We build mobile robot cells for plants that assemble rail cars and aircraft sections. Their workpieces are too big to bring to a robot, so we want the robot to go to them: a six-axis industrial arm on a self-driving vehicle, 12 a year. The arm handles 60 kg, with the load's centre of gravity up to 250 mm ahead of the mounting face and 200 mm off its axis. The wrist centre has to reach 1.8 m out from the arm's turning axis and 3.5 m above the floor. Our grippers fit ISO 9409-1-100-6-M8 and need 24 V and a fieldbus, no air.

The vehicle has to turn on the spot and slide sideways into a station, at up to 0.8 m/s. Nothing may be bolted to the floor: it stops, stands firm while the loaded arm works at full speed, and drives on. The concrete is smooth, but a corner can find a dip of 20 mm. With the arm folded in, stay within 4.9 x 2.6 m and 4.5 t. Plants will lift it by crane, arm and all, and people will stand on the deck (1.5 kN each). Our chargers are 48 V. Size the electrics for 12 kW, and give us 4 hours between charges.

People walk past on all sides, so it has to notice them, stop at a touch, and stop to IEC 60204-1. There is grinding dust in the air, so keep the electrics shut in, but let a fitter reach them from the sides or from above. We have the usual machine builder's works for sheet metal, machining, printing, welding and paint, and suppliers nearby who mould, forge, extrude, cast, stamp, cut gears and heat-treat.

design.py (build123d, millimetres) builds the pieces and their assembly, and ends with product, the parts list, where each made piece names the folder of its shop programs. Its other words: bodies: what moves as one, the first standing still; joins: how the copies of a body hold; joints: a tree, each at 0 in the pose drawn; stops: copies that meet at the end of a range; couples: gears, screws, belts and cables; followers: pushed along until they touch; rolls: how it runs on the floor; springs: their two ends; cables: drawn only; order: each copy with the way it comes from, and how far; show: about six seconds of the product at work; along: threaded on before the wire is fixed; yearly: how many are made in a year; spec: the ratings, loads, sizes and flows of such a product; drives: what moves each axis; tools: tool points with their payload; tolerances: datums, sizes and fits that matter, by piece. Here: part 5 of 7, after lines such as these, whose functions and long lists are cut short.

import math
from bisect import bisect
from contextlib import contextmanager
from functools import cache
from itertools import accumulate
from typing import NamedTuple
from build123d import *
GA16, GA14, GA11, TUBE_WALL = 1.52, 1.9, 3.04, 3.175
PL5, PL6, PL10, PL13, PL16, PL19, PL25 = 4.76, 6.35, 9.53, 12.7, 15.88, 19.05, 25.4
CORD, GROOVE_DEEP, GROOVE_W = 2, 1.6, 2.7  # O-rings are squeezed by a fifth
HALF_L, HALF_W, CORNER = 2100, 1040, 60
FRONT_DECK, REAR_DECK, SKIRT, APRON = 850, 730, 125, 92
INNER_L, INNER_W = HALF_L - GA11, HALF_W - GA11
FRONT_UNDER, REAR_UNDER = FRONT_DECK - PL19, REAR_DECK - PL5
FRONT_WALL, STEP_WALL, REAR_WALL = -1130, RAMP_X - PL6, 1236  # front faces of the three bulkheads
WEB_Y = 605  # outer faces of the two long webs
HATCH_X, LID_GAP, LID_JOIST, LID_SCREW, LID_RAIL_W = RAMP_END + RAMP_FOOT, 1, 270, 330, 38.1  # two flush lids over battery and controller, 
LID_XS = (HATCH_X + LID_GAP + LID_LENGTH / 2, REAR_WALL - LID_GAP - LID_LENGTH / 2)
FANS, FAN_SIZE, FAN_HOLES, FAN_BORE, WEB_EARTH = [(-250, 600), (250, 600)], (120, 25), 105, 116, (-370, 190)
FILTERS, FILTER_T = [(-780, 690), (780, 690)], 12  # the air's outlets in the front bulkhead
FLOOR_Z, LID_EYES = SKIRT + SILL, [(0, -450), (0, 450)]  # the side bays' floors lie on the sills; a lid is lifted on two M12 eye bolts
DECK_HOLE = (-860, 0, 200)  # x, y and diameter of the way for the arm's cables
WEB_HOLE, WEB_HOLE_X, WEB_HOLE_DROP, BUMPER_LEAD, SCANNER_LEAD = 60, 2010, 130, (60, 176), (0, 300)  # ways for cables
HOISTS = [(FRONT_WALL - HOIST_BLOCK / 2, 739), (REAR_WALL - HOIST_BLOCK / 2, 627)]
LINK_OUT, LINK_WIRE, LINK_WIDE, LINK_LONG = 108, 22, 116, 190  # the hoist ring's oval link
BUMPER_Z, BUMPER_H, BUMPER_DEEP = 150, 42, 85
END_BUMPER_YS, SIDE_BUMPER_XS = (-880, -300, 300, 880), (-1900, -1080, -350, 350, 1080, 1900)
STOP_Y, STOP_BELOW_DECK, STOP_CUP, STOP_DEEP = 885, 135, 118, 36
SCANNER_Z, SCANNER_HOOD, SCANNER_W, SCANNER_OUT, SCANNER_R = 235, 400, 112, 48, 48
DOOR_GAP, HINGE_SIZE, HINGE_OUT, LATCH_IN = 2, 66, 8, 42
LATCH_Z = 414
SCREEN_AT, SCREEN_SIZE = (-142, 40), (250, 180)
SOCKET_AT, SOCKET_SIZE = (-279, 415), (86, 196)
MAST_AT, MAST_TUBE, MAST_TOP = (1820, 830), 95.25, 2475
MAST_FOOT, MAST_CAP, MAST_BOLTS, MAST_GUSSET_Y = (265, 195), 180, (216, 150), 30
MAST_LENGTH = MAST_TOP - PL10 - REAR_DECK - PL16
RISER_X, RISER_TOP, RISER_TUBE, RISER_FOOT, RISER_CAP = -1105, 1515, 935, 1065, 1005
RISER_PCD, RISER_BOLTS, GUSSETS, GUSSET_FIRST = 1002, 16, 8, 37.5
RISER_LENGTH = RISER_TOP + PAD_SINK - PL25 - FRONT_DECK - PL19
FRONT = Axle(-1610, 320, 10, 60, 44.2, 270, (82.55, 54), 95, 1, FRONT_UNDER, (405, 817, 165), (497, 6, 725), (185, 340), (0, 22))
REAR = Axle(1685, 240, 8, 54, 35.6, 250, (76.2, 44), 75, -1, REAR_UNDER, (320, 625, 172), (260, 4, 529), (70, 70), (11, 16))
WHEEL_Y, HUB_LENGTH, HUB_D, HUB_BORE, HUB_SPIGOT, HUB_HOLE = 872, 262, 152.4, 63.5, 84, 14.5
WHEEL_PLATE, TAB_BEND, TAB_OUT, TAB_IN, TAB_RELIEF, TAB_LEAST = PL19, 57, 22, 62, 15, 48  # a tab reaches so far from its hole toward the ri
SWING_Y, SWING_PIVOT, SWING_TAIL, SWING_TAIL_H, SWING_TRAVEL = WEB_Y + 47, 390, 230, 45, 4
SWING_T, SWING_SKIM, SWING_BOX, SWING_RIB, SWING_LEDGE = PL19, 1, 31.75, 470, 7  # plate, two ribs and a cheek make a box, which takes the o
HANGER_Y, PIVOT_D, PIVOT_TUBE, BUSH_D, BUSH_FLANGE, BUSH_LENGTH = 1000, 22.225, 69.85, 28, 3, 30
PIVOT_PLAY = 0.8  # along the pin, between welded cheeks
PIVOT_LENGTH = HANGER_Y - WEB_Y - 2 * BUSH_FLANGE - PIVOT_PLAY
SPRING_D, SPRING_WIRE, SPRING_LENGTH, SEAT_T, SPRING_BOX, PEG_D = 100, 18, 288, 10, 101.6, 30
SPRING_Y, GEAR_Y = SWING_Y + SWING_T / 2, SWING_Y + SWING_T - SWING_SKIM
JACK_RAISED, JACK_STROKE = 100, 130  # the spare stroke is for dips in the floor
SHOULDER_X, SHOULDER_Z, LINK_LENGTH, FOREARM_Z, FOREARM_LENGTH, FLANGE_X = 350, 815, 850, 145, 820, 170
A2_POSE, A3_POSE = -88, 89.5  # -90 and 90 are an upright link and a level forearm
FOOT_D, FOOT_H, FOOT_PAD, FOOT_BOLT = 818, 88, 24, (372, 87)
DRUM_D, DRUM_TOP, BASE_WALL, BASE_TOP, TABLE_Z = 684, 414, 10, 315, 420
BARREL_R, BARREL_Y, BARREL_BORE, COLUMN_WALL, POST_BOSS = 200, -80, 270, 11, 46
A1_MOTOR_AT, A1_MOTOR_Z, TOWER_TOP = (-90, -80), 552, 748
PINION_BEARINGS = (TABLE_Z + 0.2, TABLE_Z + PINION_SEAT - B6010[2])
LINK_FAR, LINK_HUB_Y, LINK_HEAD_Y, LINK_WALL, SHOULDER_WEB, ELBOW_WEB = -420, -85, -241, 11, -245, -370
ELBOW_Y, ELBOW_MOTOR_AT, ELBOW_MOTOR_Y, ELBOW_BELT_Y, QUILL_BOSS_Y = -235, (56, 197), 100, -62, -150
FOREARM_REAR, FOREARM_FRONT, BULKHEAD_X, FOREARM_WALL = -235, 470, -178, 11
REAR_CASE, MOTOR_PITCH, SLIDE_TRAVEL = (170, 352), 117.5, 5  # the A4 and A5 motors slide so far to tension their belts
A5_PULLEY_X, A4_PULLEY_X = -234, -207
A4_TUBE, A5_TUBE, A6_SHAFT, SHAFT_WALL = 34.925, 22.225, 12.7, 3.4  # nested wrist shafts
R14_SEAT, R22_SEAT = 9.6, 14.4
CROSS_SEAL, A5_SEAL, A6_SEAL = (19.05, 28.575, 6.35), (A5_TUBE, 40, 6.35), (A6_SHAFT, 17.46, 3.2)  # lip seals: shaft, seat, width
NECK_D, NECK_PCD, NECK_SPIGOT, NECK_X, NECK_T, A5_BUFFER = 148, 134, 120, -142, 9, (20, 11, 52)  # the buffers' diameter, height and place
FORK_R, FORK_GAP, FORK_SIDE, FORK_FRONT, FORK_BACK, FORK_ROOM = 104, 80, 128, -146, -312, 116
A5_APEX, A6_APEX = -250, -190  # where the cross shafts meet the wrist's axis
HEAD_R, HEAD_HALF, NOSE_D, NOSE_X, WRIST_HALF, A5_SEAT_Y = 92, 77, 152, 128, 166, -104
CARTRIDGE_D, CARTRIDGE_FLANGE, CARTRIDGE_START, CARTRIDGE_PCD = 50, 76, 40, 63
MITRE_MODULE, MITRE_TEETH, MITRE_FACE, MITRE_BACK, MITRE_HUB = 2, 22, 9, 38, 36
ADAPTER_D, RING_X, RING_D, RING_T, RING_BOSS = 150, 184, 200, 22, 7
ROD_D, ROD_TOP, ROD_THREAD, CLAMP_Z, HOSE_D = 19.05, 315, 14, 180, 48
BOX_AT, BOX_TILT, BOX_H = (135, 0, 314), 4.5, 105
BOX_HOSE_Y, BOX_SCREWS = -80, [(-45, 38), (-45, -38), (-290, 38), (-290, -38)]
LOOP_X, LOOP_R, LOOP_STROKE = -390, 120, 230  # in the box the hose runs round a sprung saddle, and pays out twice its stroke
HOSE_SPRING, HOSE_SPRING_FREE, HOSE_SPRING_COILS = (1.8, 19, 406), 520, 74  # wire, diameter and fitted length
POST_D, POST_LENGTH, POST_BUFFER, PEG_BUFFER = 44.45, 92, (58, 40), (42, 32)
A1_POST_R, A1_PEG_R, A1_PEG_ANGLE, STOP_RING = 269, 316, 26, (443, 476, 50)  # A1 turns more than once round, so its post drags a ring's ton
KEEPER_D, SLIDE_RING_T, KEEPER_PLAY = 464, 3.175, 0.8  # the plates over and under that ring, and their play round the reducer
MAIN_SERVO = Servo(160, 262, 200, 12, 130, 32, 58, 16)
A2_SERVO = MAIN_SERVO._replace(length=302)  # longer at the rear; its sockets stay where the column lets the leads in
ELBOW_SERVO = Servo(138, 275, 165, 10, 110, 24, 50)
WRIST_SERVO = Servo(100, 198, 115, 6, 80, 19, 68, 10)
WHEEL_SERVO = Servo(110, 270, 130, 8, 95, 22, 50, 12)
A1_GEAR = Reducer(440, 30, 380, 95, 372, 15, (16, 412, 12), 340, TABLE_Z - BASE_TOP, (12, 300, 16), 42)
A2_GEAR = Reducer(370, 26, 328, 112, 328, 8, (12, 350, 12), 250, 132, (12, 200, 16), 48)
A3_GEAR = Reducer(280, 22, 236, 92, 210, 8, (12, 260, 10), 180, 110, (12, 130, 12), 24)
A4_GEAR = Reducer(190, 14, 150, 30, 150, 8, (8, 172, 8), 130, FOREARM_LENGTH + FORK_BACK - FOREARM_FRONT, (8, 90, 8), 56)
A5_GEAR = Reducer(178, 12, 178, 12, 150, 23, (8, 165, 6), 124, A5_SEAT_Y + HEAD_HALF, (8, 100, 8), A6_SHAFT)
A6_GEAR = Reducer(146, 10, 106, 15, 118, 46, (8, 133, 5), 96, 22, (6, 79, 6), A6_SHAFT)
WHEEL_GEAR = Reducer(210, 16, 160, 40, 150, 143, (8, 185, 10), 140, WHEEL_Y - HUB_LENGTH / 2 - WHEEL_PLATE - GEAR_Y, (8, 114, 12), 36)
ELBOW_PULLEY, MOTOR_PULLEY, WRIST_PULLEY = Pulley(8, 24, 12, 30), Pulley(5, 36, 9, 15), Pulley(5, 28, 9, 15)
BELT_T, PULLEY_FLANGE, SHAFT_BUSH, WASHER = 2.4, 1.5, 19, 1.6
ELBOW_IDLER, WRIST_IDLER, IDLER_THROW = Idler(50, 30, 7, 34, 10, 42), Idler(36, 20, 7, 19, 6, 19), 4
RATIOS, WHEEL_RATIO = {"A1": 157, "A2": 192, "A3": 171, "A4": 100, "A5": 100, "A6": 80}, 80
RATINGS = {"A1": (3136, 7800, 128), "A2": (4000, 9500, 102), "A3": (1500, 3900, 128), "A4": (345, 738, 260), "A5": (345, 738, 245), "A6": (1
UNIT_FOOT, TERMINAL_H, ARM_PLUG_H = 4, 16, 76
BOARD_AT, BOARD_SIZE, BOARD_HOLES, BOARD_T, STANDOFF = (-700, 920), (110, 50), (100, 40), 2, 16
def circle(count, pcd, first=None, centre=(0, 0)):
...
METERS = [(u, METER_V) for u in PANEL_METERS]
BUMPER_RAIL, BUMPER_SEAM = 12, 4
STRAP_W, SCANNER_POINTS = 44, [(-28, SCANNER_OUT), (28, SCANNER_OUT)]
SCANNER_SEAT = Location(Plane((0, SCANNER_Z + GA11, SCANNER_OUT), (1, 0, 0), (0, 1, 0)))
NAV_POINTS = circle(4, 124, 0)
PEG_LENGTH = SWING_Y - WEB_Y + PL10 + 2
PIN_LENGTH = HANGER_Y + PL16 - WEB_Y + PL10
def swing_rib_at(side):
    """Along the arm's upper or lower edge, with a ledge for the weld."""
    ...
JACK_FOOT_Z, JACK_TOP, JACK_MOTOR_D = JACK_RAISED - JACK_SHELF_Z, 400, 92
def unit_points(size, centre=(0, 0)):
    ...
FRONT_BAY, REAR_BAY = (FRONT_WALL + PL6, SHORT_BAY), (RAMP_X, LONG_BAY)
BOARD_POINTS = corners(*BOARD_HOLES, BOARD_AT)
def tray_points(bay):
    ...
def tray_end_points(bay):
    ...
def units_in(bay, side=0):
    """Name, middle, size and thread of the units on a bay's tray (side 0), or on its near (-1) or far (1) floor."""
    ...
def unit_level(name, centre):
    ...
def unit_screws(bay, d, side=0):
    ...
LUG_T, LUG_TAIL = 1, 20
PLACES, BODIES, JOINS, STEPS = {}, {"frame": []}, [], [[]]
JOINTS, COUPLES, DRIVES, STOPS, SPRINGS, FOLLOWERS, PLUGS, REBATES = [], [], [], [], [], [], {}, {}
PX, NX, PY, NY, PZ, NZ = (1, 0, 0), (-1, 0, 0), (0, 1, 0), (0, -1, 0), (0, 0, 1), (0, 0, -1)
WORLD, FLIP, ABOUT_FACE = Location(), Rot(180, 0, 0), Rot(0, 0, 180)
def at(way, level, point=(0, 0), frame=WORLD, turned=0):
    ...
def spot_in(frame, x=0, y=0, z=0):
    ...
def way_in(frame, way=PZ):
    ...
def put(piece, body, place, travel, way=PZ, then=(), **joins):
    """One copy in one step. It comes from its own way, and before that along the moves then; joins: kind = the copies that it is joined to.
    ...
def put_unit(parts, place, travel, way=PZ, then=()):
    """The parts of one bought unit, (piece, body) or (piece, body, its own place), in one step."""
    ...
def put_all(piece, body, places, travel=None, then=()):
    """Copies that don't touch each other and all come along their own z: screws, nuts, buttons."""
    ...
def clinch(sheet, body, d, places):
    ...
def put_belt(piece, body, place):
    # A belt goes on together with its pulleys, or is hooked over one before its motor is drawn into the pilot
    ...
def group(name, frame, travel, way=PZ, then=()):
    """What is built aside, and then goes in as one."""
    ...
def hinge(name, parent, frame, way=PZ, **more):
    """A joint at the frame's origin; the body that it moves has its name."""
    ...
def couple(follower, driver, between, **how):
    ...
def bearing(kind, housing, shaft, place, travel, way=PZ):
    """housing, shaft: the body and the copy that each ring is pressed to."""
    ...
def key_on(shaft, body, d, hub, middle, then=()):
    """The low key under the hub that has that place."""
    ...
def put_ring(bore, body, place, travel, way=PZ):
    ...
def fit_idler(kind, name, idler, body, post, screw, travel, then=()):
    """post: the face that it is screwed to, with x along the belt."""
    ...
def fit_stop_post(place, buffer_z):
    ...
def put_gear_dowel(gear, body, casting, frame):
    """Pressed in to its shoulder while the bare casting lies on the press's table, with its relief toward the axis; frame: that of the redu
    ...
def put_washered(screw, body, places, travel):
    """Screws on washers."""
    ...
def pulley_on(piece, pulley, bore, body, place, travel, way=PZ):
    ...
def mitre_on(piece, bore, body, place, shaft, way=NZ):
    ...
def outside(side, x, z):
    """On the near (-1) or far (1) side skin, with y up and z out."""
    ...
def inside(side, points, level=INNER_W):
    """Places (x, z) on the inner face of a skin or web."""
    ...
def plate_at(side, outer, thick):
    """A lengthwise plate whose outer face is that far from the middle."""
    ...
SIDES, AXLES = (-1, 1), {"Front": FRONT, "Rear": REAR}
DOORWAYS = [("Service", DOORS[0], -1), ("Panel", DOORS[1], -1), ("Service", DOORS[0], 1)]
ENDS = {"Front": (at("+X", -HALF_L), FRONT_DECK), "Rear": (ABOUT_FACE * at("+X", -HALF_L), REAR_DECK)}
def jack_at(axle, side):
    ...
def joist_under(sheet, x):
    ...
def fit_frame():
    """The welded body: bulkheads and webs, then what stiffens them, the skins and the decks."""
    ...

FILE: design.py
def fit_ends():
    """Stop buttons, lamps, sonar heads, a scanner on two opposite corners, and the bumpers."""
    for end, (frame, deck) in ENDS.items():
        stops, lamps, sonars = end_points(deck)
        past_shelf = [(0, 0, -250), (250 * AXLES[end].inward, 0, 0), (0, 0, -500)]
        put_all("Stop button", "frame", on("-Z", -STOP_FLOOR, stops, frame), 90)
        put_all("Ring nut M22", "frame", on("+Z", STOP_DEEP, stops, frame), 44, past_shelf)
        put_all("Marker lamp", "frame", on("-Z", 0, lamps, frame), 20)
        put_all("Button screw M4x8", "frame", on("+Z", GA11, lamp_screws(lamps), frame), 40, past_shelf)
        put_all("Sonar head", "frame", on("-Z", 0, sonars, frame), 60)
        for place in on("+Z", GA11, sonars, frame):
            put("Ring nut M30", "frame", place, 300, then=[(0, 0, -600)])
        corner = frame * ON_CORNER
        with group(f"{end.lower()} scanner", corner, 60):
            bracket = put("Scanner bracket", "frame", corner, 20)
            put("Scanner hood", "frame", at("-Y", SCANNER_HOOD + PL5, frame=corner), 20, PY, weld=[bracket])
            put("Grommet", "frame", corner * Pos(*SCANNER_LEAD, GA11), 20, press=[bracket])
            put("Safety scanner", "frame", corner * SCANNER_SEAT, 130, NY)
            put_all("Button screw M5x10", "frame", on("-Y", SCANNER_Z, SCANNER_POINTS, corner))
        put_all("Button screw M6x10", "frame", on("+Z", GA11, SCANNER_SCREWS, corner))
        for piece, place, stations in (("End bumper", frame * at("-Z", 0, (0, BUMPER_Z), turned=180), END_BUMPER_YS),
                                       ("Side bumper", outside(-AXLES[end].inward, 0, BUMPER_Z), SIDE_BUMPER_XS)):
            put(piece, "frame", place, 100)
            put_all("Cap screw M6x20", "frame", on("+Z", BUMPER_RAIL, [(u, BUMPER_SCREW_Z - BUMPER_Z) for u in stations], place), 100)


def fit_jacks():
    """Before the arm works they press on the floor, so that the body can't rock on its springs.
    Each stops when its load cell reads 4 kN, wherever it finds the floor: so all four bear, and the wheels keep over half the weight."""
    for end, axle in AXLES.items():
        for side in SIDES:
            name, place = f"{end.lower()} {'left' if side < 0 else 'right'} jack", jack_at(axle, side)
            parts = put_unit([("Jack", "frame"), ("Jack ram", name)], place, JACK_TOP + 60, NZ)
            put_all("Cap screw M12x35", "frame", on("-Z", -16, JACK_POINTS, place))
            hinge(name, "frame", place, NZ, type="slide", range=[0, JACK_STROKE])
            DRIVES.append({"joint": name, "by": parts, "rated": 20000, "peak": 25000, "speed": 8, "brake": True})


def fit_end_covers():
    """Behind them a fitter reaches the wheel motors and the jacks."""
    for frame, _ in ENDS.values():
        for piece in END_COVERS:
            for y in END_COVERS[piece][2]:
                put(piece, "frame", frame * Pos(y, END_COVER_Z, -GA14), 60, NZ)
        put_all("Button screw M6x10", "frame", on("-Z", -GA14, END_COVER_POINTS, frame))


def fit_motor(kind, servo, body, rotor, place, screw, on_shaft=None):
    """on_shaft fits what goes in with the motor."""
    with group(rotor + " motor", place, servo.length + 120):
        parts = put_unit([(f"{kind} motor", body), (f"{kind} rotor", rotor)], place, 20)
        for (d, _, _), (x, y, z) in zip(motor_sockets(servo), motor_plugs(servo)):
            put("Motor plug" if d == 23 else "Traction plug", body, at("+X", x, (y, z), place), 30)
        extra = on_shaft and on_shaft()
    put_all(screw, body, on("+Z", servo.flange, motor_points(servo), place))
    hinge(rotor, body, place)
    PLUGS[rotor] = body, place, motor_plugs(servo)
    return parts, extra


def fit_wheel(end, side):
    """A sprung swing arm with its gearbox, motor and Mecanum wheel. The top rollers' axes point to the vehicle's middle."""
    axle, name = AXLES[end], f"{end.lower()} {'left' if side < 0 else 'right'}"
    swing, wheel, rotor, up = f"{name} swing", f"{name} wheel", f"{name} rotor", -side * axle.inward
    module = Location(Plane((axle.x, 0, axle.radius), (axle.inward, 0, 0), (0, side, 0)))
    pivot, gear, middle = (module * Pos(x, 0, y) for x, y in ((SWING_PIVOT, 0), (0, GEAR_Y), (0, WHEEL_Y)))
    motor, seat_at = gear * Pos(0, 0, -WHEEL_GEAR.sunk) * FLIP, Pos(tail_x(axle), side * SPRING_Y, axle.radius + SWING_TAIL_H)
    spring, treads = put("Spring", "frame", seat_at * Pos(0, 0, SEAT_T), 620, NZ), []
    with group(name + " module", WORLD, 660, NZ):
        arm = put("Swing arm", swing, module * Pos(0, 0, SWING_Y), 40)
        tube_at = pivot * Pos(0, 0, WEB_Y + BUSH_FLANGE + PIVOT_PLAY / 2)
        tube = put("Pivot tube", swing, tube_at, 90, weld=[arm])
        ribs = [put("Swing rib", swing, module * swing_rib_at(edge), 40, PY, weld=[arm]) for edge in SIDES]
        put("Swing cheek", swing, module * Pos(0, 0, SWING_Y - SWING_BOX - PL6), 40, NZ, weld=[tube, *ribs])
        put("Spring seat", swing, seat_at, 100, weld=[arm])
        for place in (tube_at * FLIP, tube_at * Pos(0, 0, PIVOT_LENGTH)):
            put("Pivot bush", swing, place, 40, press=[tube])
        _, carrier, sun = put_unit([("Wheel gearbox", swing), ("Wheel gearbox output", wheel), ("Wheel sun gear", rotor, motor)], gear, 200)
        put_all("Cap screw M10x35", swing, on("+Z", WHEEL_GEAR.thick, case_points(WHEEL_GEAR), gear))
        parts, _ = fit_motor("Wheel", WHEEL_SERVO, swing, rotor, motor, "Cap screw M8x25")
        middle, kind = middle * Rot(0, 0, 90 + 90 * up), "Roller" if axle is FRONT else "Rear"
        with group(wheel, middle, 300):
            put("Hub", wheel, middle, 40)
            for turned in (0, 180):
                put(f"{end} plate {'A' if up > 0 else 'B'}", wheel, middle * Rot(0, turned, 0) * Pos(0, 0, -HUB_LENGTH / 2 - WHEEL_PLATE), 100, NZ)
            for k in range(axle.rollers):
                roller, place = f"{name} roller {k + 1}", middle * Rot(0, 0, 360 * k / axle.rollers) * Pos(0, axle.radius - axle.roller_r, 0) * Rot(0, -45 * up, 0)
                with group(roller, place, 160, PY):
                    core = put(f"{kind} core", roller, place, 20)
                    treads.append(put(f"{end} tread", roller, place, axle.tread + 10, overmould=[core]))
                    for side_of in (place, place * FLIP):
                        put("Roller bearing", roller, side_of * Pos(0, 0, axle.tread / 2), 36, press=[core])
                    put(f"{kind} axle", wheel, place, axle.span + 10)
                for side_of in (place, place * FLIP):  # the axle goes in with 3 to spare; the shims are picked to fill that within 0.05
                    put("Axle shim", wheel, side_of * Pos(0, 0, axle.span / 2), 60, PY if side_of is place else NY)
                    put("Shoulder screw", wheel, side_of * Pos(0, 0, axle.span / 2 + WHEEL_PLATE), 70)
                hinge(roller, wheel, place)
        put_all("Hexagon bolt M12x320", wheel, on("+Z", HUB_LENGTH / 2 + WHEEL_PLATE, output_points(WHEEL_GEAR), middle))
    inner = pivot * Pos(0, 0, WEB_Y - PL10)
    put("Pivot pin", "frame", inner, PIN_LENGTH + 10, NZ)
    keeper = inner * FLIP * Rot(0, 0, -90 * up)
    put("Pin keeper", "frame", keeper, 20)
    put_all("Cap screw M8x16", "frame", on("+Z", PL5, [(0, 0), (KEEPER_SPAN, 0)], keeper))
    tail = module * Pos(-SWING_TAIL, 0, SWING_Y) * FLIP
    from_below = [(90 * axle.inward, 0, 0), (0, 0, -400)]
    peg = put("Stop peg", swing, tail, PEG_LENGTH + 10, then=from_below)
    put("Cap screw M16x80", swing, tail * Pos(0, 0, PEG_LENGTH), 84, then=from_below)
    hinge(swing, "frame", pivot * Pos(0, 0, SWING_Y), (0, 0, -up), range=[0, SWING_TRAVEL])
    hinge(wheel, swing, middle)
    STOPS.extend({"joint": swing, "at": limit, "between": [peg, f"{end} web-{1 + (side > 0)}"]} for limit in (0, SWING_TRAVEL))
    SPRINGS.append({"copy": spring, "from": [swing, spot_in(seat_at, z=SEAT_T)], "to": ["frame", spot_in(seat_at, z=SEAT_T + SPRING_LENGTH)]})
    couple(rotor, wheel, [sun, carrier], ratio=-WHEEL_RATIO, unit=True)
    DRIVES.append({"joint": wheel, "by": parts, "rated": 460, "peak": 800, "speed": 225, "brake": True})
    cover = plate_at(side, HALF_W + GA14, GA14) * Pos(axle.x, 0, 0)
    for piece in ("cover", "apron"):
        put(f"{end} {piece}", "frame", cover, 100, (0, 0, -side))
    put_all("Button screw M6x10", "frame", on("+Z", GA14, cover_points(axle) + apron_points(axle), outside(side, axle.x, 0)))
    hoist = outside(side, *HOISTS[axle is REAR])
    JOINS.append([*put_unit([("Hoist swivel", "frame"), ("Hoist link", "frame", hoist * Pos(0, 0.5, LINK_OUT))], hoist, 50), "linked"])
    return [wheel, *treads]


WEB_LUG, BASE_LUG = inside(-1, [WEB_EARTH], WEB_Y - PL6)[0] * Rot(0, 0, -90), at("-X", -BASE_PAD_R, BASE_EARTH, BASE, -90)


def fit_unit(name, centre, size, screw, travel, then=()):
    level = unit_level(name, centre)
    if name == "Arm socket":
        put_unit([(name, "frame"), ("Arm plug", "frame")], Pos(*centre, level), travel)
    else:
        put(name, "frame", Pos(*centre, level), travel, then=then)
    put_all(f"Cap screw M{screw}x{min(2 * screw, 20)}", "frame", on("+Z", level + UNIT_FOOT, unit_points(size, centre)), travel, then)


def fit_side_bays():
    """Drivers, controls and switchgear go in through the doors, and stand at most 430 behind them."""
    for kind, door, side in DOORWAYS:
        middle = sum(door.edges[:2]) / 2
        for name, (x, y), size, screw in units_in(FRONT_BAY if kind == "Service" else REAR_BAY, side):
            fit_unit(name, (x, y), size, screw, 150, [(middle - x, 0, 0)] * (kind == "Panel") + [(0, side * 480, 0)])
    put("Interface board", "frame", Pos(*BOARD_AT, FLOOR_Z + STANDOFF), 150, then=[(0, 300, 0)])
    put_all("Cap screw M3x8", "frame", on("+Z", FLOOR_Z + STANDOFF + BOARD_T, BOARD_POINTS), 150, [(0, 300, 0)])
    for side, place in zip(SIDES, on("+X", FRONT_WALL + PL6, FILTERS)):
        by_door = [(0, 0, -200), (0, side * 400, 0)]
        put("Air filter", "frame", place, 100, then=by_door)
        put_all("Cap screw M4x10", "frame", on("+Z", 4, corners(FAN_HOLES, FAN_HOLES), place), 100, by_door)
    for wall, way, x in (("Front", "+X", FRONT_WALL + PL6), ("Rear", "-X", REAR_WALL)):
        for y, z in ENTRY_POINTS:
            place = at(way, x, (y, z), turned=180 * (way == "-X"))
            put("Cable entry", "frame", place, 60, then=[(0, -y, 0), (0, 0, -600)], press=[f"{wall} bulkhead-1"])


def fit_trays():
    """The two trays are lifted in from below, and bedded all round in a sealant that stays soft; later each of their units is changed through a lid or a door."""
    for piece, place in (("Earth lug", WEB_LUG), ("Button screw M6x8", WEB_LUG * Pos(0, 0, LUG_T))):
        put(piece, "frame", place, 200, then=[(0, 0, -200)])
    for end, bay, under, screw in (("Front", FRONT_BAY, SKIRT + PL6 - GA11, "M12x20"), ("Rear", REAR_BAY, SKIRT, "M12x25")):
        with group(f"{end.lower()} tray", WORLD, 500, NZ):
            plate = put(f"{end} tray", "frame", Pos(0, 0, under), 20)
            if bay is FRONT_BAY:
                clinch(plate, "frame", 5, on("-Z", under, unit_screws(bay, 5)))
            else:
                JOINS.extend([name, plate, "weld"] for name in put_all("Weld nut M12", "frame", on("-Z", SKIRT, unit_screws(bay, 12)), 20))
            for unit in units_in(bay):
                fit_unit(*unit, 500)
        put_all(f"Cap screw {screw}", "frame", on("-Z", under, tray_points(bay)))
        put_all("Cap screw M6x12", "frame", on("-Z", under, tray_end_points(bay)))
    for place in on("-X", REAR_WALL, FANS):
        put("Air filter", "frame", place, 60, then=[(0, 0, 300)])
        put("Fan", "frame", place * Pos(0, 0, FILTER_T), 40, then=[(0, 0, 300)])
        put_all("Cap screw M4x25", "frame", on("+Z", FILTER_T + 4, corners(FAN_HOLES, FAN_HOLES), place), 50)


def fit_lids():
    """They are bedded in a sealant that stays soft; flush plugs shut their lifting threads."""
    for k, x in enumerate(LID_XS):
        place = Pos(x, 0, REAR_UNDER)
        with group(f"lid {k + 1}", WORLD, 200):
            lid = put("Deck lid", "frame", place, 20)
            for side in SIDES:
                joist_under(lid, x + side * LID_JOIST)
            JOINS.extend([name, lid, "weld"] for name in put_all("Weld nut M12", "frame", on("-Z", 0, LID_EYES, place), 70))
            put_all("Set screw M12x16", "frame", on("+Z", PL5, LID_EYES, place))
        put_all("Countersunk screw M6x12", "frame", on("+Z", PL5, LID_POINTS, place))


DEVICES = {"Selector": SELECTORS, "Reset button": BUTTONS[:1], "Key switch": BUTTONS[1:2], "Jack button": BUTTONS[2:3], "Pendant socket": BUTTONS[3:],
           "Yellow lamp": PILOT_LAMPS[:1], "Green lamp": PILOT_LAMPS[1:2], "Red lamp": PILOT_LAMPS[2:], "Buzzer": METERS[:1], "Battery meter": METERS[1:2], "Main switch": METERS[2:]}


def fit_panel(door):
    """The screen and the switches on their plate, in the recess of a door."""
    with group("panel", PANEL, 130):
        put("Panel", door, PANEL * Pos(0, 0, -GA11), 20)
        screen = PANEL * Pos(*SCREEN_AT)
        JOINS.append([*put_unit([("Screen", door), ("Screen glass", door, screen * Pos(0, 0, 8))], screen, 60), "glue"])
        put_all("Button screw M4x8", door, on("-Z", -GA11, SCREEN_SCREWS, PANEL))
        for piece, points in DEVICES.items():
            put_all(piece, door, on("+Z", 0, points, PANEL), 60)
        put_all("Ring nut M22", door, on("-Z", -GA11, sum(DEVICES.values(), []), PANEL), 48)
    put_all("Button screw M4x8", door, on("+Z", 0, PANEL_SCREWS, PANEL))


def fit_doors():
    socket = outside(-1, *SOCKET_AT)
    put("Charging socket", "frame", socket, 90)
    put_all("Button screw M5x12", "frame", on("+Z", 6, SOCKET_SCREWS, socket))
    for kind, door, side in DOORWAYS:
        body, latch = ("far " * (side > 0) + f"{kind.lower()} {part}" for part in ("door", "latch"))
        lock, turned = outside(side, door.latch_x, LATCH_Z), Rot(0, 0, 90 + 90 * side * door.way)
        rebate, rim = REBATES[kind, side]
        put(f"{kind} door seal", "frame", plate_at(side, INNER_W, GA11), 40, (0, 0, -side), glue=[rim])
        with group(body, lock, 220):
            leaf = put(f"{kind} door", body, plate_at(side, HALF_W, GA11), 20)
            clinch(leaf, body, 5, inside(side, door.hinge_points(1)))
            if kind == "Panel":
                with group("recess", RECESS, 100, NZ):
                    clinch(put("Recess", body, RECESS, 20, weld=[leaf]), body, 4, on("-Z", 0, PANEL_SCREWS, RECESS))
                fit_panel(body)
            case, handle = put_unit([("Latch case", body), ("Latch handle", latch)], lock * turned, 30)
            put_all("Ring nut M22", body, [lock * at("-Z", -GA11)], 20)
        stop = put_door_hinges(door, body, side, turned)
        through_web = [(-140, 0, 0), (0, -side * 500, 0), (0, 0, -450)]
        cam = put("Latch cam", latch, lock * turned, 260, NZ, then=through_web)
        put("Button screw M5x10", latch, lock * at("-Z", -17.2), 260, then=through_web)
        hinge(body, "frame", outside(side, door.hinge_x, LATCH_Z) * Pos(0, 0, HINGE_OUT), (0, side * door.way, 0), range=[0, 90], after={latch: 90})
        hinge(latch, body, lock, range=[0, 90], holds_by=[cam, rim])
        STOPS.extend([{"joint": body, "at": 0, "between": [leaf, rebate]}, {"joint": body, "at": 90, "between": stop},
                      *({"joint": latch, "at": limit, "between": [handle, case]} for limit in (0, 90))])


def put_door_hinges(door, body, side, turned):
    parts = [put_unit([("Hinge strap", body), ("Hinge leaf", "frame")], outside(side, door.hinge_x, z) * turned, 20) for z in door.hinges]
    for half, owner in ((1, body), (-1, "frame")):
        put_all("Button screw M5x12", owner, [outside(side, *p) * Pos(0, 0, 6) for p in door.hinge_points(half)])
    return parts[0]


def fit_mast():
    foot_at = Pos(*MAST_AT, REAR_DECK)
    tube_at = foot_at * Pos(0, 0, PL16)
    cap_at = tube_at * Pos(0, 0, MAST_LENGTH)
    with group("mast", WORLD, 100):
        foot = put("Mast foot", "frame", foot_at, 20)
        tube = put("Mast", "frame", tube_at, 20, weld=[foot])
        cap = put("Mast cap", "frame", cap_at, 20, weld=[tube])
        for piece, frame, plate in (("Mast gusset", tube_at, foot), ("Cap gusset", cap_at * FLIP, cap)):
            for turned in (WORLD, ABOUT_FACE):
                for side in SIDES:
                    put(piece, "frame", at("-Y", side * MAST_GUSSET_Y + PL10 / 2, (MAST_TUBE / 2, 0), frame * turned), 100, PX, weld=[tube, plate])
        put("Navigation head", "frame", cap_at * Pos(0, 0, PL10), 20)
        put_all("Cap screw M6x16", "frame", on("+Z", PL10 + 6, NAV_POINTS, cap_at))
    put_all("Cap screw M12x35", "frame", on("+Z", PL16, corners(*MAST_BOLTS), foot_at))


def fit_riser():
    foot_at = Pos(RISER_X, 0, FRONT_DECK)
    tube_at = foot_at * Pos(0, 0, PL19)
    cap_at = tube_at * Pos(0, 0, RISER_LENGTH)
    put("Deck grommet", "frame", Pos(*DECK_HOLE[:2], FRONT_DECK), 40, press=["Riser deck-1"])
    with group("riser", WORLD, 100):
        foot = put("Riser foot", "frame", foot_at, 20)
        shells = [put("Riser shell", "frame", tube_at, 40, PY, weld=[foot])]
        shells.append(put("Riser shell", "frame", tube_at * ABOUT_FACE, 40, PY, weld=[foot, *shells]))
        cap = put("Riser cap", "frame", cap_at, 20, weld=shells)
        for angle in (GUSSET_FIRST + 360 * k / GUSSETS for k in range(GUSSETS)):
            for piece, frame, plate in (("Foot gusset", tube_at * Rot(0, 0, angle), foot), ("Top gusset", cap_at * Rot(0, 0, angle) * FLIP, cap)):
                put(piece, "frame", at("-Y", PL16 / 2, (RISER_TUBE / 2, 0), frame), 80, PX, weld=[shells[angle > 180], plate])
    for place in on("+Z", 0, RISER_POINTS, tube_at):
        put("Countersunk screw M16x35", "frame", place, 130)
    for piece, place in zip(("Dowel 16x40", "Diamond pin"), on("+Z", -20, FOOT_DOWELS, BASE)):
        put(piece, "frame", place, 44, press=[cap])


def arm_axis(name, body, parent, frame, way, limits, pose, motor):
    rated, peak, speed = RATINGS[name]
    JOINTS.append({"name": name, "type": "hinge", "on": parent, "moves": body, "at": spot_in(frame), "axis": way_in(frame, way), "range": [v - pose for v in limits]})
    DRIVES.append({"joint": name, "by": motor, "rated": rated, "peak": peak, "speed": speed, "brake": True})


def fit_cartridge(name, body, frame):
    """A cross shaft in its two bearings, with a mitre gear inside the wrist and a pulley under the cover.
    Gear and pulley each bear through a shim on the next bearing, so the cartridge's two shoulders locate the shaft both ways."""
    turned = frame * Rot(0, 0, 90)
    with group(name, frame, 150):
        case = put("Cartridge", body, frame, 20)
        put_ring(CARTRIDGE_D - 2 * CORD, body, frame * Pos(0, 0, CARTRIDGE_RING_Z), 40, NZ)
        put("Cross shaft seal", body, frame * Pos(0, 0, CROSS_SEAL_Z + CROSS_SEAL[2]) * FLIP, 30, NZ, press=[case])
        _, outer = bearing("Bearing 6002", (body, case), (name, None), frame * Pos(0, 0, CARTRIDGE_END - 9), 20)
        shaft = put("Cross shaft", name, turned, 130, NZ, press=[outer])
        bearing("Bearing 6002", (body, case), (name, shaft), frame * Pos(0, 0, CARTRIDGE_START), 40, NZ)
        put("Thrust shim", name, frame * Pos(0, 0, MITRE_BACK), 30, NZ)
        gear = mitre_on("Mitre gear", A6_SHAFT, name, turned, shaft)
        put("Pulley shim", name, frame * Pos(0, 0, CARTRIDGE_END), 30)
        key_on(shaft, name, A6_SHAFT, turned, WRIST_KEY_Y)
        pulley = pulley_on("Wrist pulley", WRIST_PULLEY, A6_SHAFT, name, turned * Pos(0, 0, WRIST_PULLEY_Y), 30)
    put_all("Cap screw M5x16", body, on("+Z", HEAD_HALF + 8, circle(4, CARTRIDGE_PCD), frame), 80)
    hinge(name, body, frame)
    return case, gear, pulley


TOOL = at("+X", 0, frame=WRIST)
ROD = at("+Z", 0, (RING_X + RING_T / 2, 0), WRIST)
CLAMP = ROD * Pos(0, 0, CLAMP_Z)

def fit_head():
    """The wrist's head with the A6 reducer, the tool flange and the hose's clamp."""
    gear = TOOL * Pos(0, 0, NOSE_X)
    with group("head", TOOL, 260):
        put("Wrist head", "head", WRIST, 20)
        put("Oil plug", "head", WRIST * HEAD_PORT * Pos(0, 0, -1), 20)
        with group("A6 reducer", TOOL, 130):
            _, output, wave = put_unit([("A6 reducer", "head"), ("A6 output", "flange"), ("A6 wave generator", "A6 input", TOOL)], gear, 20)
            mitre = mitre_on("Mitre gear", A6_SHAFT, "A6 input", TOOL, wave)
            put_ring(A6_GEAR.pilot - 2 * CORD, "head", gear * Pos(0, 0, A6_RING_Z), 120, NZ)
        put_all("Cap screw M5x20", "head", on("+Z", A6_GEAR.thick, case_points(A6_GEAR), gear))
        put("Tool flange", "flange", TOOL, 30)
        put_all("Cap screw M6x20", "flange", on("+Z", FLANGE_X - 10, output_points(A6_GEAR), TOOL), 40)
        adapter = put("Tool adapter", "flange", TOOL, 40)
        put("Dowel 8x32", "flange", *on("+Z", FLANGE_X - 9, TOOL_PIN_AT, TOOL), 40, press=[adapter])
        put_all("Cap screw M8x16", "flange", on("+Z", ADAPTER_SCREW_X, TOOL_POINTS, TOOL), 40)
        put("Hose ring", "flange", TOOL, 20)
        put_all("Cap screw M6x25", "flange", on("+Z", TOOL_SCREW_X, RING_POINTS, TOOL), 50)
        put_all("Cap screw M12x20", "flange", [TOOL * place for place in RING_SIDE])
        post = put("Hose rod", "flange", ROD, 30)
        with group("hose clamp", CLAMP, 150):
            clamp = put("Hose clamp", "flange", CLAMP, 20, clamp=[post])
            JOINS.extend([name, clamp, "glue"] for name in put_all("Tool socket", "flange", on("+X", CLAMP_X[1], TOOL_SOCKETS, CLAMP), 80))
        for way, side in (("+Y", 1), ("-Y", -1)):
            put_all("Washer M6", "flange", on(way, side * CLAMP_HALF, CLAMP_SCREW, CLAMP), 40)
        put_all("Cap screw M6x50", "flange", on("+Y", CLAMP_HALF + WASHER, CLAMP_SCREW, CLAMP))
        put_all("Lock nut M6", "flange", on("-Y", -CLAMP_HALF - WASHER, CLAMP_SCREW, CLAMP), 20)
    hinge("A6 input", "head", TOOL)
    couple("A6 input", "A6", [wave, output], ratio=-RATIOS["A6"], unit=True)
    return mitre


def fit_wrist():
    """Three nested shafts come from the forearm's rear; mitre gears and belts in the fork's cheeks take A5 and A6 on.
    Fork and head are sealed, and half filled with gear oil ISO VG 150 (1.0 and 0.8 litres). With the A5 pulley off, the fork draws out with its two shafts."""
    gear = at("+X", FOREARM_FRONT, A4_AT, FOREARM)
    along = lambda x, turned=180: at("+X", x, A4_AT, FOREARM, turned)
    _, rear_ring = bearing("Bearing R22", ("forearm", "Forearm-1"), ("A4 shaft", None), at("-X", R22_X + R22_SEAT, A4_AT, FOREARM), 90)
    put_all("Large washer M6", "forearm", on("-X", R22_X, R22_POINTS, FOREARM), 90)
    put_all("Button screw M6x12", "forearm", on("-X", R22_X - WASHER, R22_POINTS, FOREARM), 90)
    with group("A4 reducer", gear, A4_TUBE_LENGTH + 10):
        _, output, wave = put_unit([("A4 reducer", "forearm"), ("A4 output", "fork"), ("A4 wave generator", "A4 shaft", along(FOREARM_FRONT))], gear, 20)
        with group("A4 shaft", gear, 70, NZ):
            a4_tube = put("A4 tube", "A4 shaft", along(A4_PULLEY_X), 20, glue=[rear_ring])  # the compound is wicked in afterwards, from the open belt room
            key_on(a4_tube, "A4 shaft", A4_TUBE, along(FOREARM_FRONT), WAVE_KEY_Z)
            put("Needle bearing", "A4 shaft", along(A4_PULLEY_X), 24, NZ, press=[a4_tube])
        put_all("Set screw M6x10", "A4 shaft", on("+X", screw_tip(A4_TUBE) + 10, [(0, WAVE_SCREW_Z)], along(FOREARM_FRONT)), 16)
        put("A5 tube seal", "fork", gear * Pos(0, 0, A4_GEAR.face - 7.9), 20, press=[output])
        put_ring(A4_RING, "fork", gear * Pos(0, 0, A4_GEAR.face - GROOVE_DEEP / 2), 20)
    put_all("Cap screw M8x30", "forearm", on("+Z", A4_GEAR.thick, case_points(A4_GEAR), gear))
    hinge("A4 shaft", "forearm", gear, NZ)
    couple("A4 shaft", "A4", [wave, output], ratio=RATIOS["A4"], unit=True)
    with group("fork", gear, A5_TUBE_LENGTH + 10):
        fork = put("Fork", "fork", WRIST, 20)
        put("Oil plug", "fork", WRIST * FORK_PORT * Pos(0, 0, -1), 20)
        _, front_ring = bearing("Bearing R14", ("fork", fork), ("A5 shaft", None), at("-X", FORK_BACK + R14_SEAT, frame=WRIST), 70)
        with group("A5 shaft", gear, A5_TUBE_LENGTH + 400):
            tube = put("A5 tube", "A5 shaft", along(A5_PULLEY_X), 20, glue=[front_ring])  # the compound is wicked in before the circlip goes on
            put("Steady bush", "A5 shaft", along(A5_PULLEY_X + (A5_TUBE_LENGTH - SHAFT_BUSH) / 2), A5_TUBE_LENGTH / 2 + 20, glue=[tube])
            put("A6 shaft seal", "A5 shaft", along(A5_PULLEY_X + A5_SEAL_SEAT[0].depth - A6_SEAL[2]), 24, NZ, press=[tube])
            put("Shaft bush", "A5 shaft", along(A5_PULLEY_X + A5_TUBE_LENGTH - SHAFT_BUSH), 24, press=[tube])
            put("Thrust spacer", "A5 shaft", at("+X", FORK_BACK + R14_SEAT, frame=WRIST), 50)
            a5_mitre = mitre_on("Hollow mitre gear", A5_TUBE, "A5 shaft", at("-X", A5_APEX, frame=WRIST, turned=180), tube)
        put("Circlip", "A5 shaft", along(CLIP_X - CLIP_T), A5_TUBE_LENGTH, NZ, snap=[tube])
    put_all("Cap screw M8x35", "fork", on("+X", FORK_BACK + 20, output_points(A4_GEAR), WRIST))
    hinge("A5 shaft", "fork", gear, NZ)
    far, near, trunnion = at("-Y", 0, (A5_APEX, 0), WRIST), at("+Y", 0, (A6_APEX, 0), WRIST), at("+Y", 0, frame=WRIST)
    _, a5_gear, a5_pulley = fit_cartridge("A5 cross shaft", "fork", far)
    _, a6_gear, a6_pulley = fit_cartridge("A6 cross shaft", "fork", near)
    with group("neck plate", TOOL, A6_SHAFT_LENGTH + 340):
        neck = put("Neck plate", "fork", TOOL, 20)
        put_ring(NECK_SPIGOT - 2 * CORD, "fork", TOOL * Pos(0, 0, NECK_RING_X), 20, NZ)
        _, ring = bearing("Bearing R8", ("fork", neck), ("A6 rotor", None), TOOL * Pos(0, 0, NECK_START), 20, NZ)
        with group("A6 shaft", TOOL, 30, NZ):
            shaft = put("A6 shaft", "A6 rotor", along(A6_SHAFT_START, 0), 20, glue=[ring])
            a6_mitre = mitre_on("Mitre gear", A6_SHAFT, "A6 rotor", at("+X", A6_APEX, frame=WRIST), shaft, PZ)
            put("Gear shim", "A6 rotor", at("+X", A6_APEX + MITRE_BACK, frame=WRIST), 20)
        put_all("A5 buffer", "fork", on("+Z", NECK_X + NECK_T, A5_BUFFERS, TOOL), 20)
    put_all("Cap screw M5x20", "fork", on("+Z", NECK_X + NECK_T, NECK_POINTS, TOOL))
    head_mitre = fit_head()
    gear = at("-Y", A5_SEAT_Y, frame=WRIST)
    _, output, crank = put_unit([("A5 reducer", "fork"), ("A5 output", "head"), ("A5 crank", "A5 input")], gear, 70)
    put_all("Cap screw M6x25", "fork", on("+Z", A5_GEAR.thick, case_points(A5_GEAR), gear), 50)
    put_all("Cap screw M8x55", "head", on("+Z", A5_GEAR.length, output_points(A5_GEAR), gear), 80)
    key_on(crank, "A5 input", A6_SHAFT, at("-Y", 0, frame=WRIST), WRIST_KEY_Y, [[60 * v for v in way_in(gear)]])
    a5_wheel = pulley_on("Wrist pulley", WRIST_PULLEY, A6_SHAFT, "A5 input", at("-Y", -WRIST_PULLEY_Y, frame=WRIST), 30)
    case, head_gear, head_pulley = fit_cartridge("A6 head shaft", "head", trunnion)
    bearing("Bearing 6010", ("fork", fork), ("head", case), trunnion * Pos(0, 0, 104), 60)
    hinge("A5 input", "fork", gear)
    couple("A5 input", "A5", [crank, output], ratio=RATIOS["A5"], unit=True)
    couple("A5 cross shaft", "A5 input", [a5_pulley, a5_wheel], belt=put_belt("A5 wrist belt", "fork", far * Pos(0, 0, WRIST_PULLEY_Y)))
    couple("A5 shaft", "A5 cross shaft", [a5_mitre, a5_gear], ratio=-1)
    couple("A6 head shaft", "A6 input", [head_gear, head_mitre], ratio=-1)
    couple("A6 cross shaft", "A6 head shaft", [a6_pulley, head_pulley], belt=put_belt("A6 wrist belt", "fork", near * Pos(0, 0, WRIST_PULLEY_Y)))
    couple("A6 rotor", "A6 cross shaft", [a6_mitre, a6_gear], ratio=1)
    for name, (way, side, _) in zip(("A6 idler", "A5 idler"), CROSS_BORES):
        fit_idler("Wrist", name, WRIST_IDLER, "fork", at(way, side * FORK_SIDE, IDLER_POSTS[side], WRIST), "Cap screw M6x30", 50)
    for cover in (at("+Y", FORK_SIDE, frame=WRIST), at("-Y", -FORK_SIDE, frame=WRIST)):
        put("Wrist cover", "fork", cover, 40)
        put_all("Cap screw M5x16", "fork", on("+Z", 7, COVER_POINTS, cover), 50)


def fit_wrist_motors():
    """A4 on top and A5 below work through belts, each on a slide that is drawn outward and screwed tight; A6 is in line, on a dowelled plate."""
    belts = (("A4", A4_PULLEY_X + MOTOR_PULLEY.length, A4_TUBE, 1), ("A5", A5_PULLEY_X + MOTOR_PULLEY.length, A5_TUBE, -1))
    pulleys = {}
    for name, x, bore, _ in belts:
        hub = at("-X", x, A4_AT, FOREARM, 180)
        key_on(f"{name} tube-1", f"{name} shaft", bore, hub, PULLEY_KEY_Z, [[100 * v for v in way_in(hub)]])
        pulleys[name] = pulley_on(f"{name} pulley", MOTOR_PULLEY, bore, f"{name} shaft", hub, 100)
    put_all("Set screw M10x10", "forearm", on("-Y", -REAR_CASE[0] / 2, PLUG_POINTS, FOREARM))
    seat_of = lambda x, side: at("-X", x, (0, FOREARM_Z + side * MOTOR_PITCH), FOREARM)
    JOINS.extend([name, "Forearm-1", "press"] for name in put_all("Dowel 6x20", "forearm", on("+Z", -11, PLATE_DOWELS, FOREARM * MIDDLE_PLATE)))
    put("Motor plate", "forearm", FOREARM * MIDDLE_PLATE, 40)
    put_all("Motor slide", "forearm", [seat_of(FOREARM_REAR, side) for side in SIDES], 40)
    put_washered("Cap screw M8x35", "forearm", on("-X", FOREARM_REAR - PL16, PLATE_POINTS, FOREARM), 40)
    motors = {"A6": fit_motor("A6", WRIST_SERVO, "forearm", "A6 rotor", seat_of(FOREARM_REAR - PL16, 0), "Cap screw M6x25")[0]}
    JOINTS[-1]["on"] = "fork"  # it runs in the forearm's motor, on A4's axis; its turns are counted from the fork, which carries its mitre gear's mate
    for name, x, _, side in belts:
        motors[name], pulley = fit_motor("Wrist", WRIST_SERVO, "forearm", f"{name} rotor", seat_of(FOREARM_REAR - PL16, side), "Cap screw M6x25",
                                         lambda: pulley_on("Motor pulley", MOTOR_PULLEY, WRIST_SERVO.shaft, f"{name} rotor", seat_of(x, side), 60, NZ))
        couple(f"{name} rotor", f"{name} shaft", [pulley, pulleys[name]], belt=put_belt("Motor belt", "forearm", at("-X", x, A4_AT, FOREARM, -90 * side)))
    arm_axis("A4", "fork", "forearm", WRIST, PX, (-350, 350), 0, motors["A4"])
    arm_axis("A5", "head", "fork", WRIST, PY, (-119, 119), 0, motors["A5"])
    arm_axis("A6", "flange", "head", WRIST, PX, (-350, 350), 0, motors["A6"])
    DRIVES[-2]["with"] = DRIVES[-1]["with"] = "A4"  # A6's train also rolls round A5, and the controller makes up for both


def fit_forearm():
    """The elbow's motor lies beside its axis: a quill and a belt take it to the reducer."""
    gear, motor = at("-Y", ELBOW_Y, frame=FOREARM), at("+Y", ELBOW_MOTOR_Y, ELBOW_MOTOR_AT, FOREARM, 180)
    belt_y = ELBOW_BELT_Y + ELBOW_PULLEY.hub
    wheel_at = at("-Y", belt_y, frame=FOREARM)
    put("Forearm", "forearm", FOREARM, 20)
    fit_idler("Elbow", "A3 idler", ELBOW_IDLER, "forearm", at("-Y", ELBOW_POST_Y, ELBOW_POST, FOREARM, ELBOW_BELT_ANGLE), "Hexagon bolt M10x60", 70,
              [way_in(FOREARM, (-20, -150, -20))])
    with group("A3 reducer", gear, 200):
        _, output, crank = put_unit([("A3 reducer", "forearm"), ("A3 output", "link", at("-Y", ELBOW_Y, frame=ELBOW)), ("A3 input shaft", "A3 input", wheel_at)], gear, 20)
        wheel = pulley_on("Elbow pulley", ELBOW_PULLEY, A3_GEAR.input, "A3 input", wheel_at, 50, NZ)
    put_all("Cap screw M10x40", "forearm", on("+Z", A3_GEAR.thick, case_points(A3_GEAR), gear))

    def quill():
        shaft = put("Quill", "A3 rotor", motor, 50, NZ)
        put_all("Set screw M8x8", "A3 rotor", on("-X", -ELBOW_SERVO.shaft / 2 - 8, [(0, QUILL_SCREW_Z)], motor))
        put("Quill key", "A3 rotor", motor, 20, PX, press=[shaft])
        return shaft, pulley_on("Elbow pulley", ELBOW_PULLEY, A3_GEAR.input, "A3 rotor", wheel_at * Pos(*ELBOW_MOTOR_AT) * ABOUT_FACE, 110)

    parts, (shaft, pulley) = fit_motor("Elbow", ELBOW_SERVO, "forearm", "A3 rotor", motor, "Cap screw M10x30", quill)
    belt = put_belt("Elbow belt", "forearm", wheel_at * Rot(0, 0, ELBOW_BELT_ANGLE))
    cap = FOREARM * CAP_SEAT
    put("Belt cap", "forearm", cap, 30)
    put_all("Button screw M6x12", "forearm", on("+Z", GA11, circle(4, BELT_CAP - 18), cap))
    bearing("Bearing 6004", ("forearm", "Forearm-1"), ("A3 rotor", shaft), at("-Y", QUILL_BOSS_Y + 12, ELBOW_MOTOR_AT, FOREARM), 220)
    put("Hose holder", "forearm", FOREARM, 220, NY)
    put_washered("Cap screw M6x20", "forearm", on("-Y", QUILL_BOSS_Y - 10, HOLDER_POINTS, FOREARM), 24)
    hinge("A3 input", "forearm", gear)
    couple("A3 input", "A3", [crank, output], ratio=-RATIOS["A3"], unit=True)
    couple("A3 rotor", "A3 input", [pulley, wheel], belt=belt)
    arm_axis("A3", "forearm", "link", ELBOW, PY, (-120, 158), A3_POSE, parts)
    fit_wrist()
    fit_wrist_motors()
    fit_hose_box()


def fit_hose_box():
    guide = lambda x: at("+X", x, (GUIDE_Y, GUIDE_Z), BOX)
    spring_at = guide(GUIDE_ENDS[0] - HOSE_SPRING[2])
    with group("hose box", BOX, 130):
        floor = put("Box floor", "forearm", BOX, 20)
        for way, side in zip(("-Y", "+Y"), BOX_SIDES):
            clinch(floor, "forearm", 4, on(way, side - math.copysign(2 * GA14, side), BOX_SIDE_SCREWS, BOX))
        put("Hose grommet", "forearm", at("+X", -8, (BOX_HOSE_Y, BOX_HOSE_Z), BOX), 20, press=[floor])
        put("Box grommet", "forearm", at("+Z", GA14, BOX_INLET, BOX), 30, press=[floor])
        clinch(floor, "forearm", 4, [BOX * place for place in BOX_NUTS])
        put("Junction box", "forearm", BOX * JUNCTION, 20, NZ)
        put_all("Button screw M5x10", "forearm", on("+Z", GA14, JUNCTION_SCREWS, BOX * JUNCTION))
    put_all("Cap screw M8x12", "forearm", on("+Z", GA14, BOX_SCREWS, BOX))
    with group("hose return", BOX, 130):
        saddle = put("Hose saddle", "hose saddle", BOX * Pos(LOOP_X, GUIDE_Y, 0), 20)
        put("Guide rod", "forearm", guide(GUIDE_ENDS[1] - GUIDE_SUNK), 150)
        spring = put("Hose spring", "forearm", spring_at, HOSE_SPRING[2] + 30)
        _, rear = (put("Rod support", "forearm", BOX * place, 30, PX) for place in SUPPORTS)
    anchor = put("Hose anchor", "forearm", BOX * ANCHOR, 130)
    put_all("Cap screw M4x12", "forearm", [place for frame, points in BOX_FEET for place in on("+Z", FOOT_TOP, points, BOX * frame)], 110)
    hinge("hose saddle", "forearm", spring_at, type="slide", range=[0, LOOP_STROKE])
    STOPS.extend({"joint": "hose saddle", "at": limit, "between": [saddle, stop]} for limit, stop in ((0, rear), (LOOP_STROKE, anchor)))
    SPRINGS.append({"copy": spring, "from": ["hose saddle", spot_in(spring_at)], "to": ["forearm", spot_in(spring_at, z=HOSE_SPRING[2])]})
    put("Box lid", "forearm", BOX * Pos(0, 0, BOX_H) * FLIP, 130, NZ)
    for way, side in zip(("+Y", "-Y"), BOX_SIDES):
        put_all("Button screw M4x6", "forearm", on(way, side, BOX_SIDE_SCREWS, BOX))


A1_MOTOR = at("+Z", A1_MOTOR_Z, A1_MOTOR_AT, BASE, 90)
A2_MOTOR = at("+Y", BARREL_Y + A2_GEAR.sunk, A2_AT, BASE, 180)


def fit_column(gear, ring):
    """With A1's trailing stop under it, and the A2 stops on its far face. As it is lowered, its pinion is turned into mesh from the motor's seat."""
    swing = round(A1_PEG_ANGLE - math.degrees(math.asin((STOP_RING[2] + PEG_D) / 2 / A1_PEG_R)), 2)
    hinge("stop ring", "frame", gear, range=[-swing, swing])
    for side, place in zip(SIDES, on("+Z", 0, A1_PEGS, gear)):
        STOPS.append({"joint": "stop ring", "at": side * swing, "between": [ring, put("Stop peg", "frame", place, 130)]})
        put("Cap screw M16x80", "frame", place * Pos(0, 0, PEG_LENGTH), 140)
    with group("column", BASE, 160):
        column = put("Column", "column", BASE, 20)
        put_gear_dowel(A1_GEAR, "column", column, gear)
        with group("A1 pinion", BASE, 150, NZ):
            pinion = put("A1 input gear", "A1 rotor", A1_MOTOR, 20)
            for z, way in zip(PINION_BEARINGS, (NZ, PZ)):  # the seat's shoulder and the reducer's face shut them in
                outer, _ = bearing("Bearing 6010", ("column", None), ("A1 rotor", pinion), at("+Z", z, A1_MOTOR_AT, BASE), 80, way)
                JOINS.append([outer, column, "glue"])
        FOLLOWERS.append({"joint": "stop ring", "between": [ring, fit_stop_post(at("-Z", TABLE_Z - 4, (A1_POST_R, 0), BASE), POST_LENGTH - POST_BUFFER[1] - 1)], "pushed": True})
        for place in on("-Y", BARREL_Y, A2_POSTS, BASE):
            fit_stop_post(place, BARREL_Y - EAR_Y[1] - 2)
        put("Harness clamp", "column", at("-Z", HARNESS_Z, frame=BASE), 150, press=[column])
        put("Hose gland", "column", at("-Y", BARREL_Y, COLUMN_OUTLET, BASE), 300, press=[column])
    return pinion


def fit_link():
    with group("link", LINK, 200, NY):
        link = put("Link", "link", LINK, 20)
        put_gear_dowel(A2_GEAR, "link", link, at("-Y", BARREL_Y, frame=LINK))
        put_gear_dowel(A3_GEAR, "link", link, at("-Y", ELBOW_Y, frame=ELBOW))
        for place in (at("-X", LINK_INLET_X, LINK_INLET, LINK), at("-Y", LINK_FAR, LINK_OUTLET, LINK)):
            put("Hose gland", "link", place, 40, press=[link])
        place, = on("+Y", LINK_NEAR + 1, A3_PEG, LINK)
        peg = put("Stop peg", "link", place, 40)
        put_all("Cap screw M16x90", "link", [place * Pos(0, 0, PEG_LENGTH)])
        put("Peg buffer", "link", place * Pos(0, 0, PEG_LENGTH - PEG_BUFFER[1] - 2), 60, glue=[peg])
    put_washered("Cap screw M16x60", "link", on("-Y", SHOULDER_WEB, output_points(A2_GEAR), LINK), 250)


def fit_arm():
    with group("arm", WORLD, 60):
        put("Base", "frame", BASE, 20)
        put("Drum cover", "frame", BASE, 340)
        put("Earth lug", "frame", BASE_LUG, 30)
        put_all("Cap screw M6x12", "frame", [BASE_LUG * Pos(0, 0, LUG_T)])
        box = put("Connector box", "frame", BASE, 100, NX)
        JOINS.extend([name, box, "press"] for name in put_all("Insert M6", "frame", on("-X", CONNECTOR_X, RDC_SCREWS, BASE), 16))
        put_all("Washer M8", "frame", on("-X", CONNECTOR_SEAT, CONNECTOR_POINTS, BASE), 110)
        put_all("Cap screw M8x25", "frame", on("-X", CONNECTOR_SEAT - WASHER, CONNECTOR_POINTS, BASE), 130)
        put("Resolver box", "frame", BASE, 30, NX)
        put_all("Cap screw M6x20", "frame", on("-X", CONNECTOR_X - 8, RDC_SCREWS, BASE), 100)
        gear = BASE * Pos(0, 0, BASE_TOP)
        _, output = put_unit([("A1 reducer", "frame"), ("A1 output", "column")], gear, 140)
        put("Pinion seal", "column", at("-Z", TABLE_Z - 1, A1_MOTOR_AT, BASE), 20, NZ, press=[output])
        put("Slide ring", "frame", gear, 140)
        ring = put("Stop ring", "stop ring", gear * Pos(0, 0, SLIDE_RING_T), 140)
        put("Ring keeper", "frame", gear * Pos(0, 0, A1_GEAR.thick), 110)
        put_all("Cap screw M12x55", "frame", on("+Z", A1_GEAR.thick + GA11, case_points(A1_GEAR), gear), 130)
        pinion = fit_column(gear, ring)
        put_all("Cap screw M16x150", "column", on("-Z", -20, A1_BOLTS, gear), 470)
        couple("A1 rotor", "A1", [pinion, output], ratio=RATIOS["A1"], unit=True)
        arm_axis("A1", "column", "frame", BASE, NZ, (-185, 185), 0, fit_motor("Main", MAIN_SERVO, "column", "A1 rotor", A1_MOTOR, "Cap screw M12x35")[0])
        gear = at("-Y", BARREL_Y, A2_AT, BASE)
        _, output, pinion = put_unit([("A2 reducer", "column"), ("A2 output", "link", at("-Y", BARREL_Y, frame=LINK)), ("A2 input gear", "A2 rotor", A2_MOTOR)], gear, 100)
        put_all("Cap screw M12x45", "column", on("+Z", A2_GEAR.thick, case_points(A2_GEAR), gear))
        couple("A2 rotor", "A2", [pinion, output], ratio=-RATIOS["A2"], unit=True)
        arm_axis("A2", "link", "column", SHOULDER, PY, (-135, 35), A2_POSE, fit_motor("A2", A2_SERVO, "column", "A2 rotor", A2_MOTOR, "Cap screw M12x35")[0])
        fit_link()
        with group("forearm", LINK, 190, PY):
            fit_forearm()
        put_washered("Cap screw M12x45", "link", on("-Y", ELBOW_WEB, output_points(A3_GEAR, A3_AT), LINK), 90)
        for piece, d, place in (("Shoulder cap", SHOULDER_CAP, at("-Y", LINK_FAR, frame=LINK)), ("Elbow cap", ELBOW_CAP, at("-Y", ELBOW_CAP_Y, A3_AT, LINK))):
            put(piece, "link", place, 30)
            put_all("Button screw M6x12", "link", on("+Z", GA11, circle(4, d - 18), place))
    for place in on("+Z", FOOT_PAD, FOOT_POINTS, BASE):
        put("Hexagon bolt M20x50", "frame", place, 54)


# Set screws, the hose's rod and all screws of the running gear, the riser and the arm go in with threadlocker; a glued shaft seat has retaining compound.
fit_frame()
fit_ends()
WHEELS = [fit_wheel(end, side) for end in AXLES for side in SIDES]
fit_jacks()
fit_end_covers()
fit_side_bays()
fit_doors()
fit_trays()
fit_lids()
fit_mast()
fit_riser()
fit_arm()


# ================================================================ cables
CABLES = []


def way_of(body, frame, *points):
    return [(body, Vector(spot_in(frame, *p))) for p in points]


def fixed(*points):
    return way_of("frame", WORLD, *points)


def cable(d, corners_, finish="black rubber", bend=3.5):
    """Runs from corner to corner (body, point), with bends of some diameters' radius."""
    through = []
    for before, (body, here), after in zip([None, *corners_[:-1]], corners_, [*corners_[1:], None]):
        a, b = (here - before[1] if before else None), (after[1] - here if after else None)
        if a is None or b is None or a.get_angle(b) < 8:
            through.append((body, here, a if b is None else b))
        else:
            back = min(bend * d * math.tan(math.radians(a.get_angle(b) / 2)), a.length * (0.48 if before is not corners_[0] else 0.9), b.length * (0.48 if after is not corners_[-1] else 0.9))
            through += [(body, here - a.normalized() * back, a), (body, here + b.normalized() * back, b)]
    CABLES.append({"d": d, "finish": finish, "through": [[body, [round(v, 1) for v in p], [round(v, 3) for v in way.normalized()]] for body, p, way in through]})
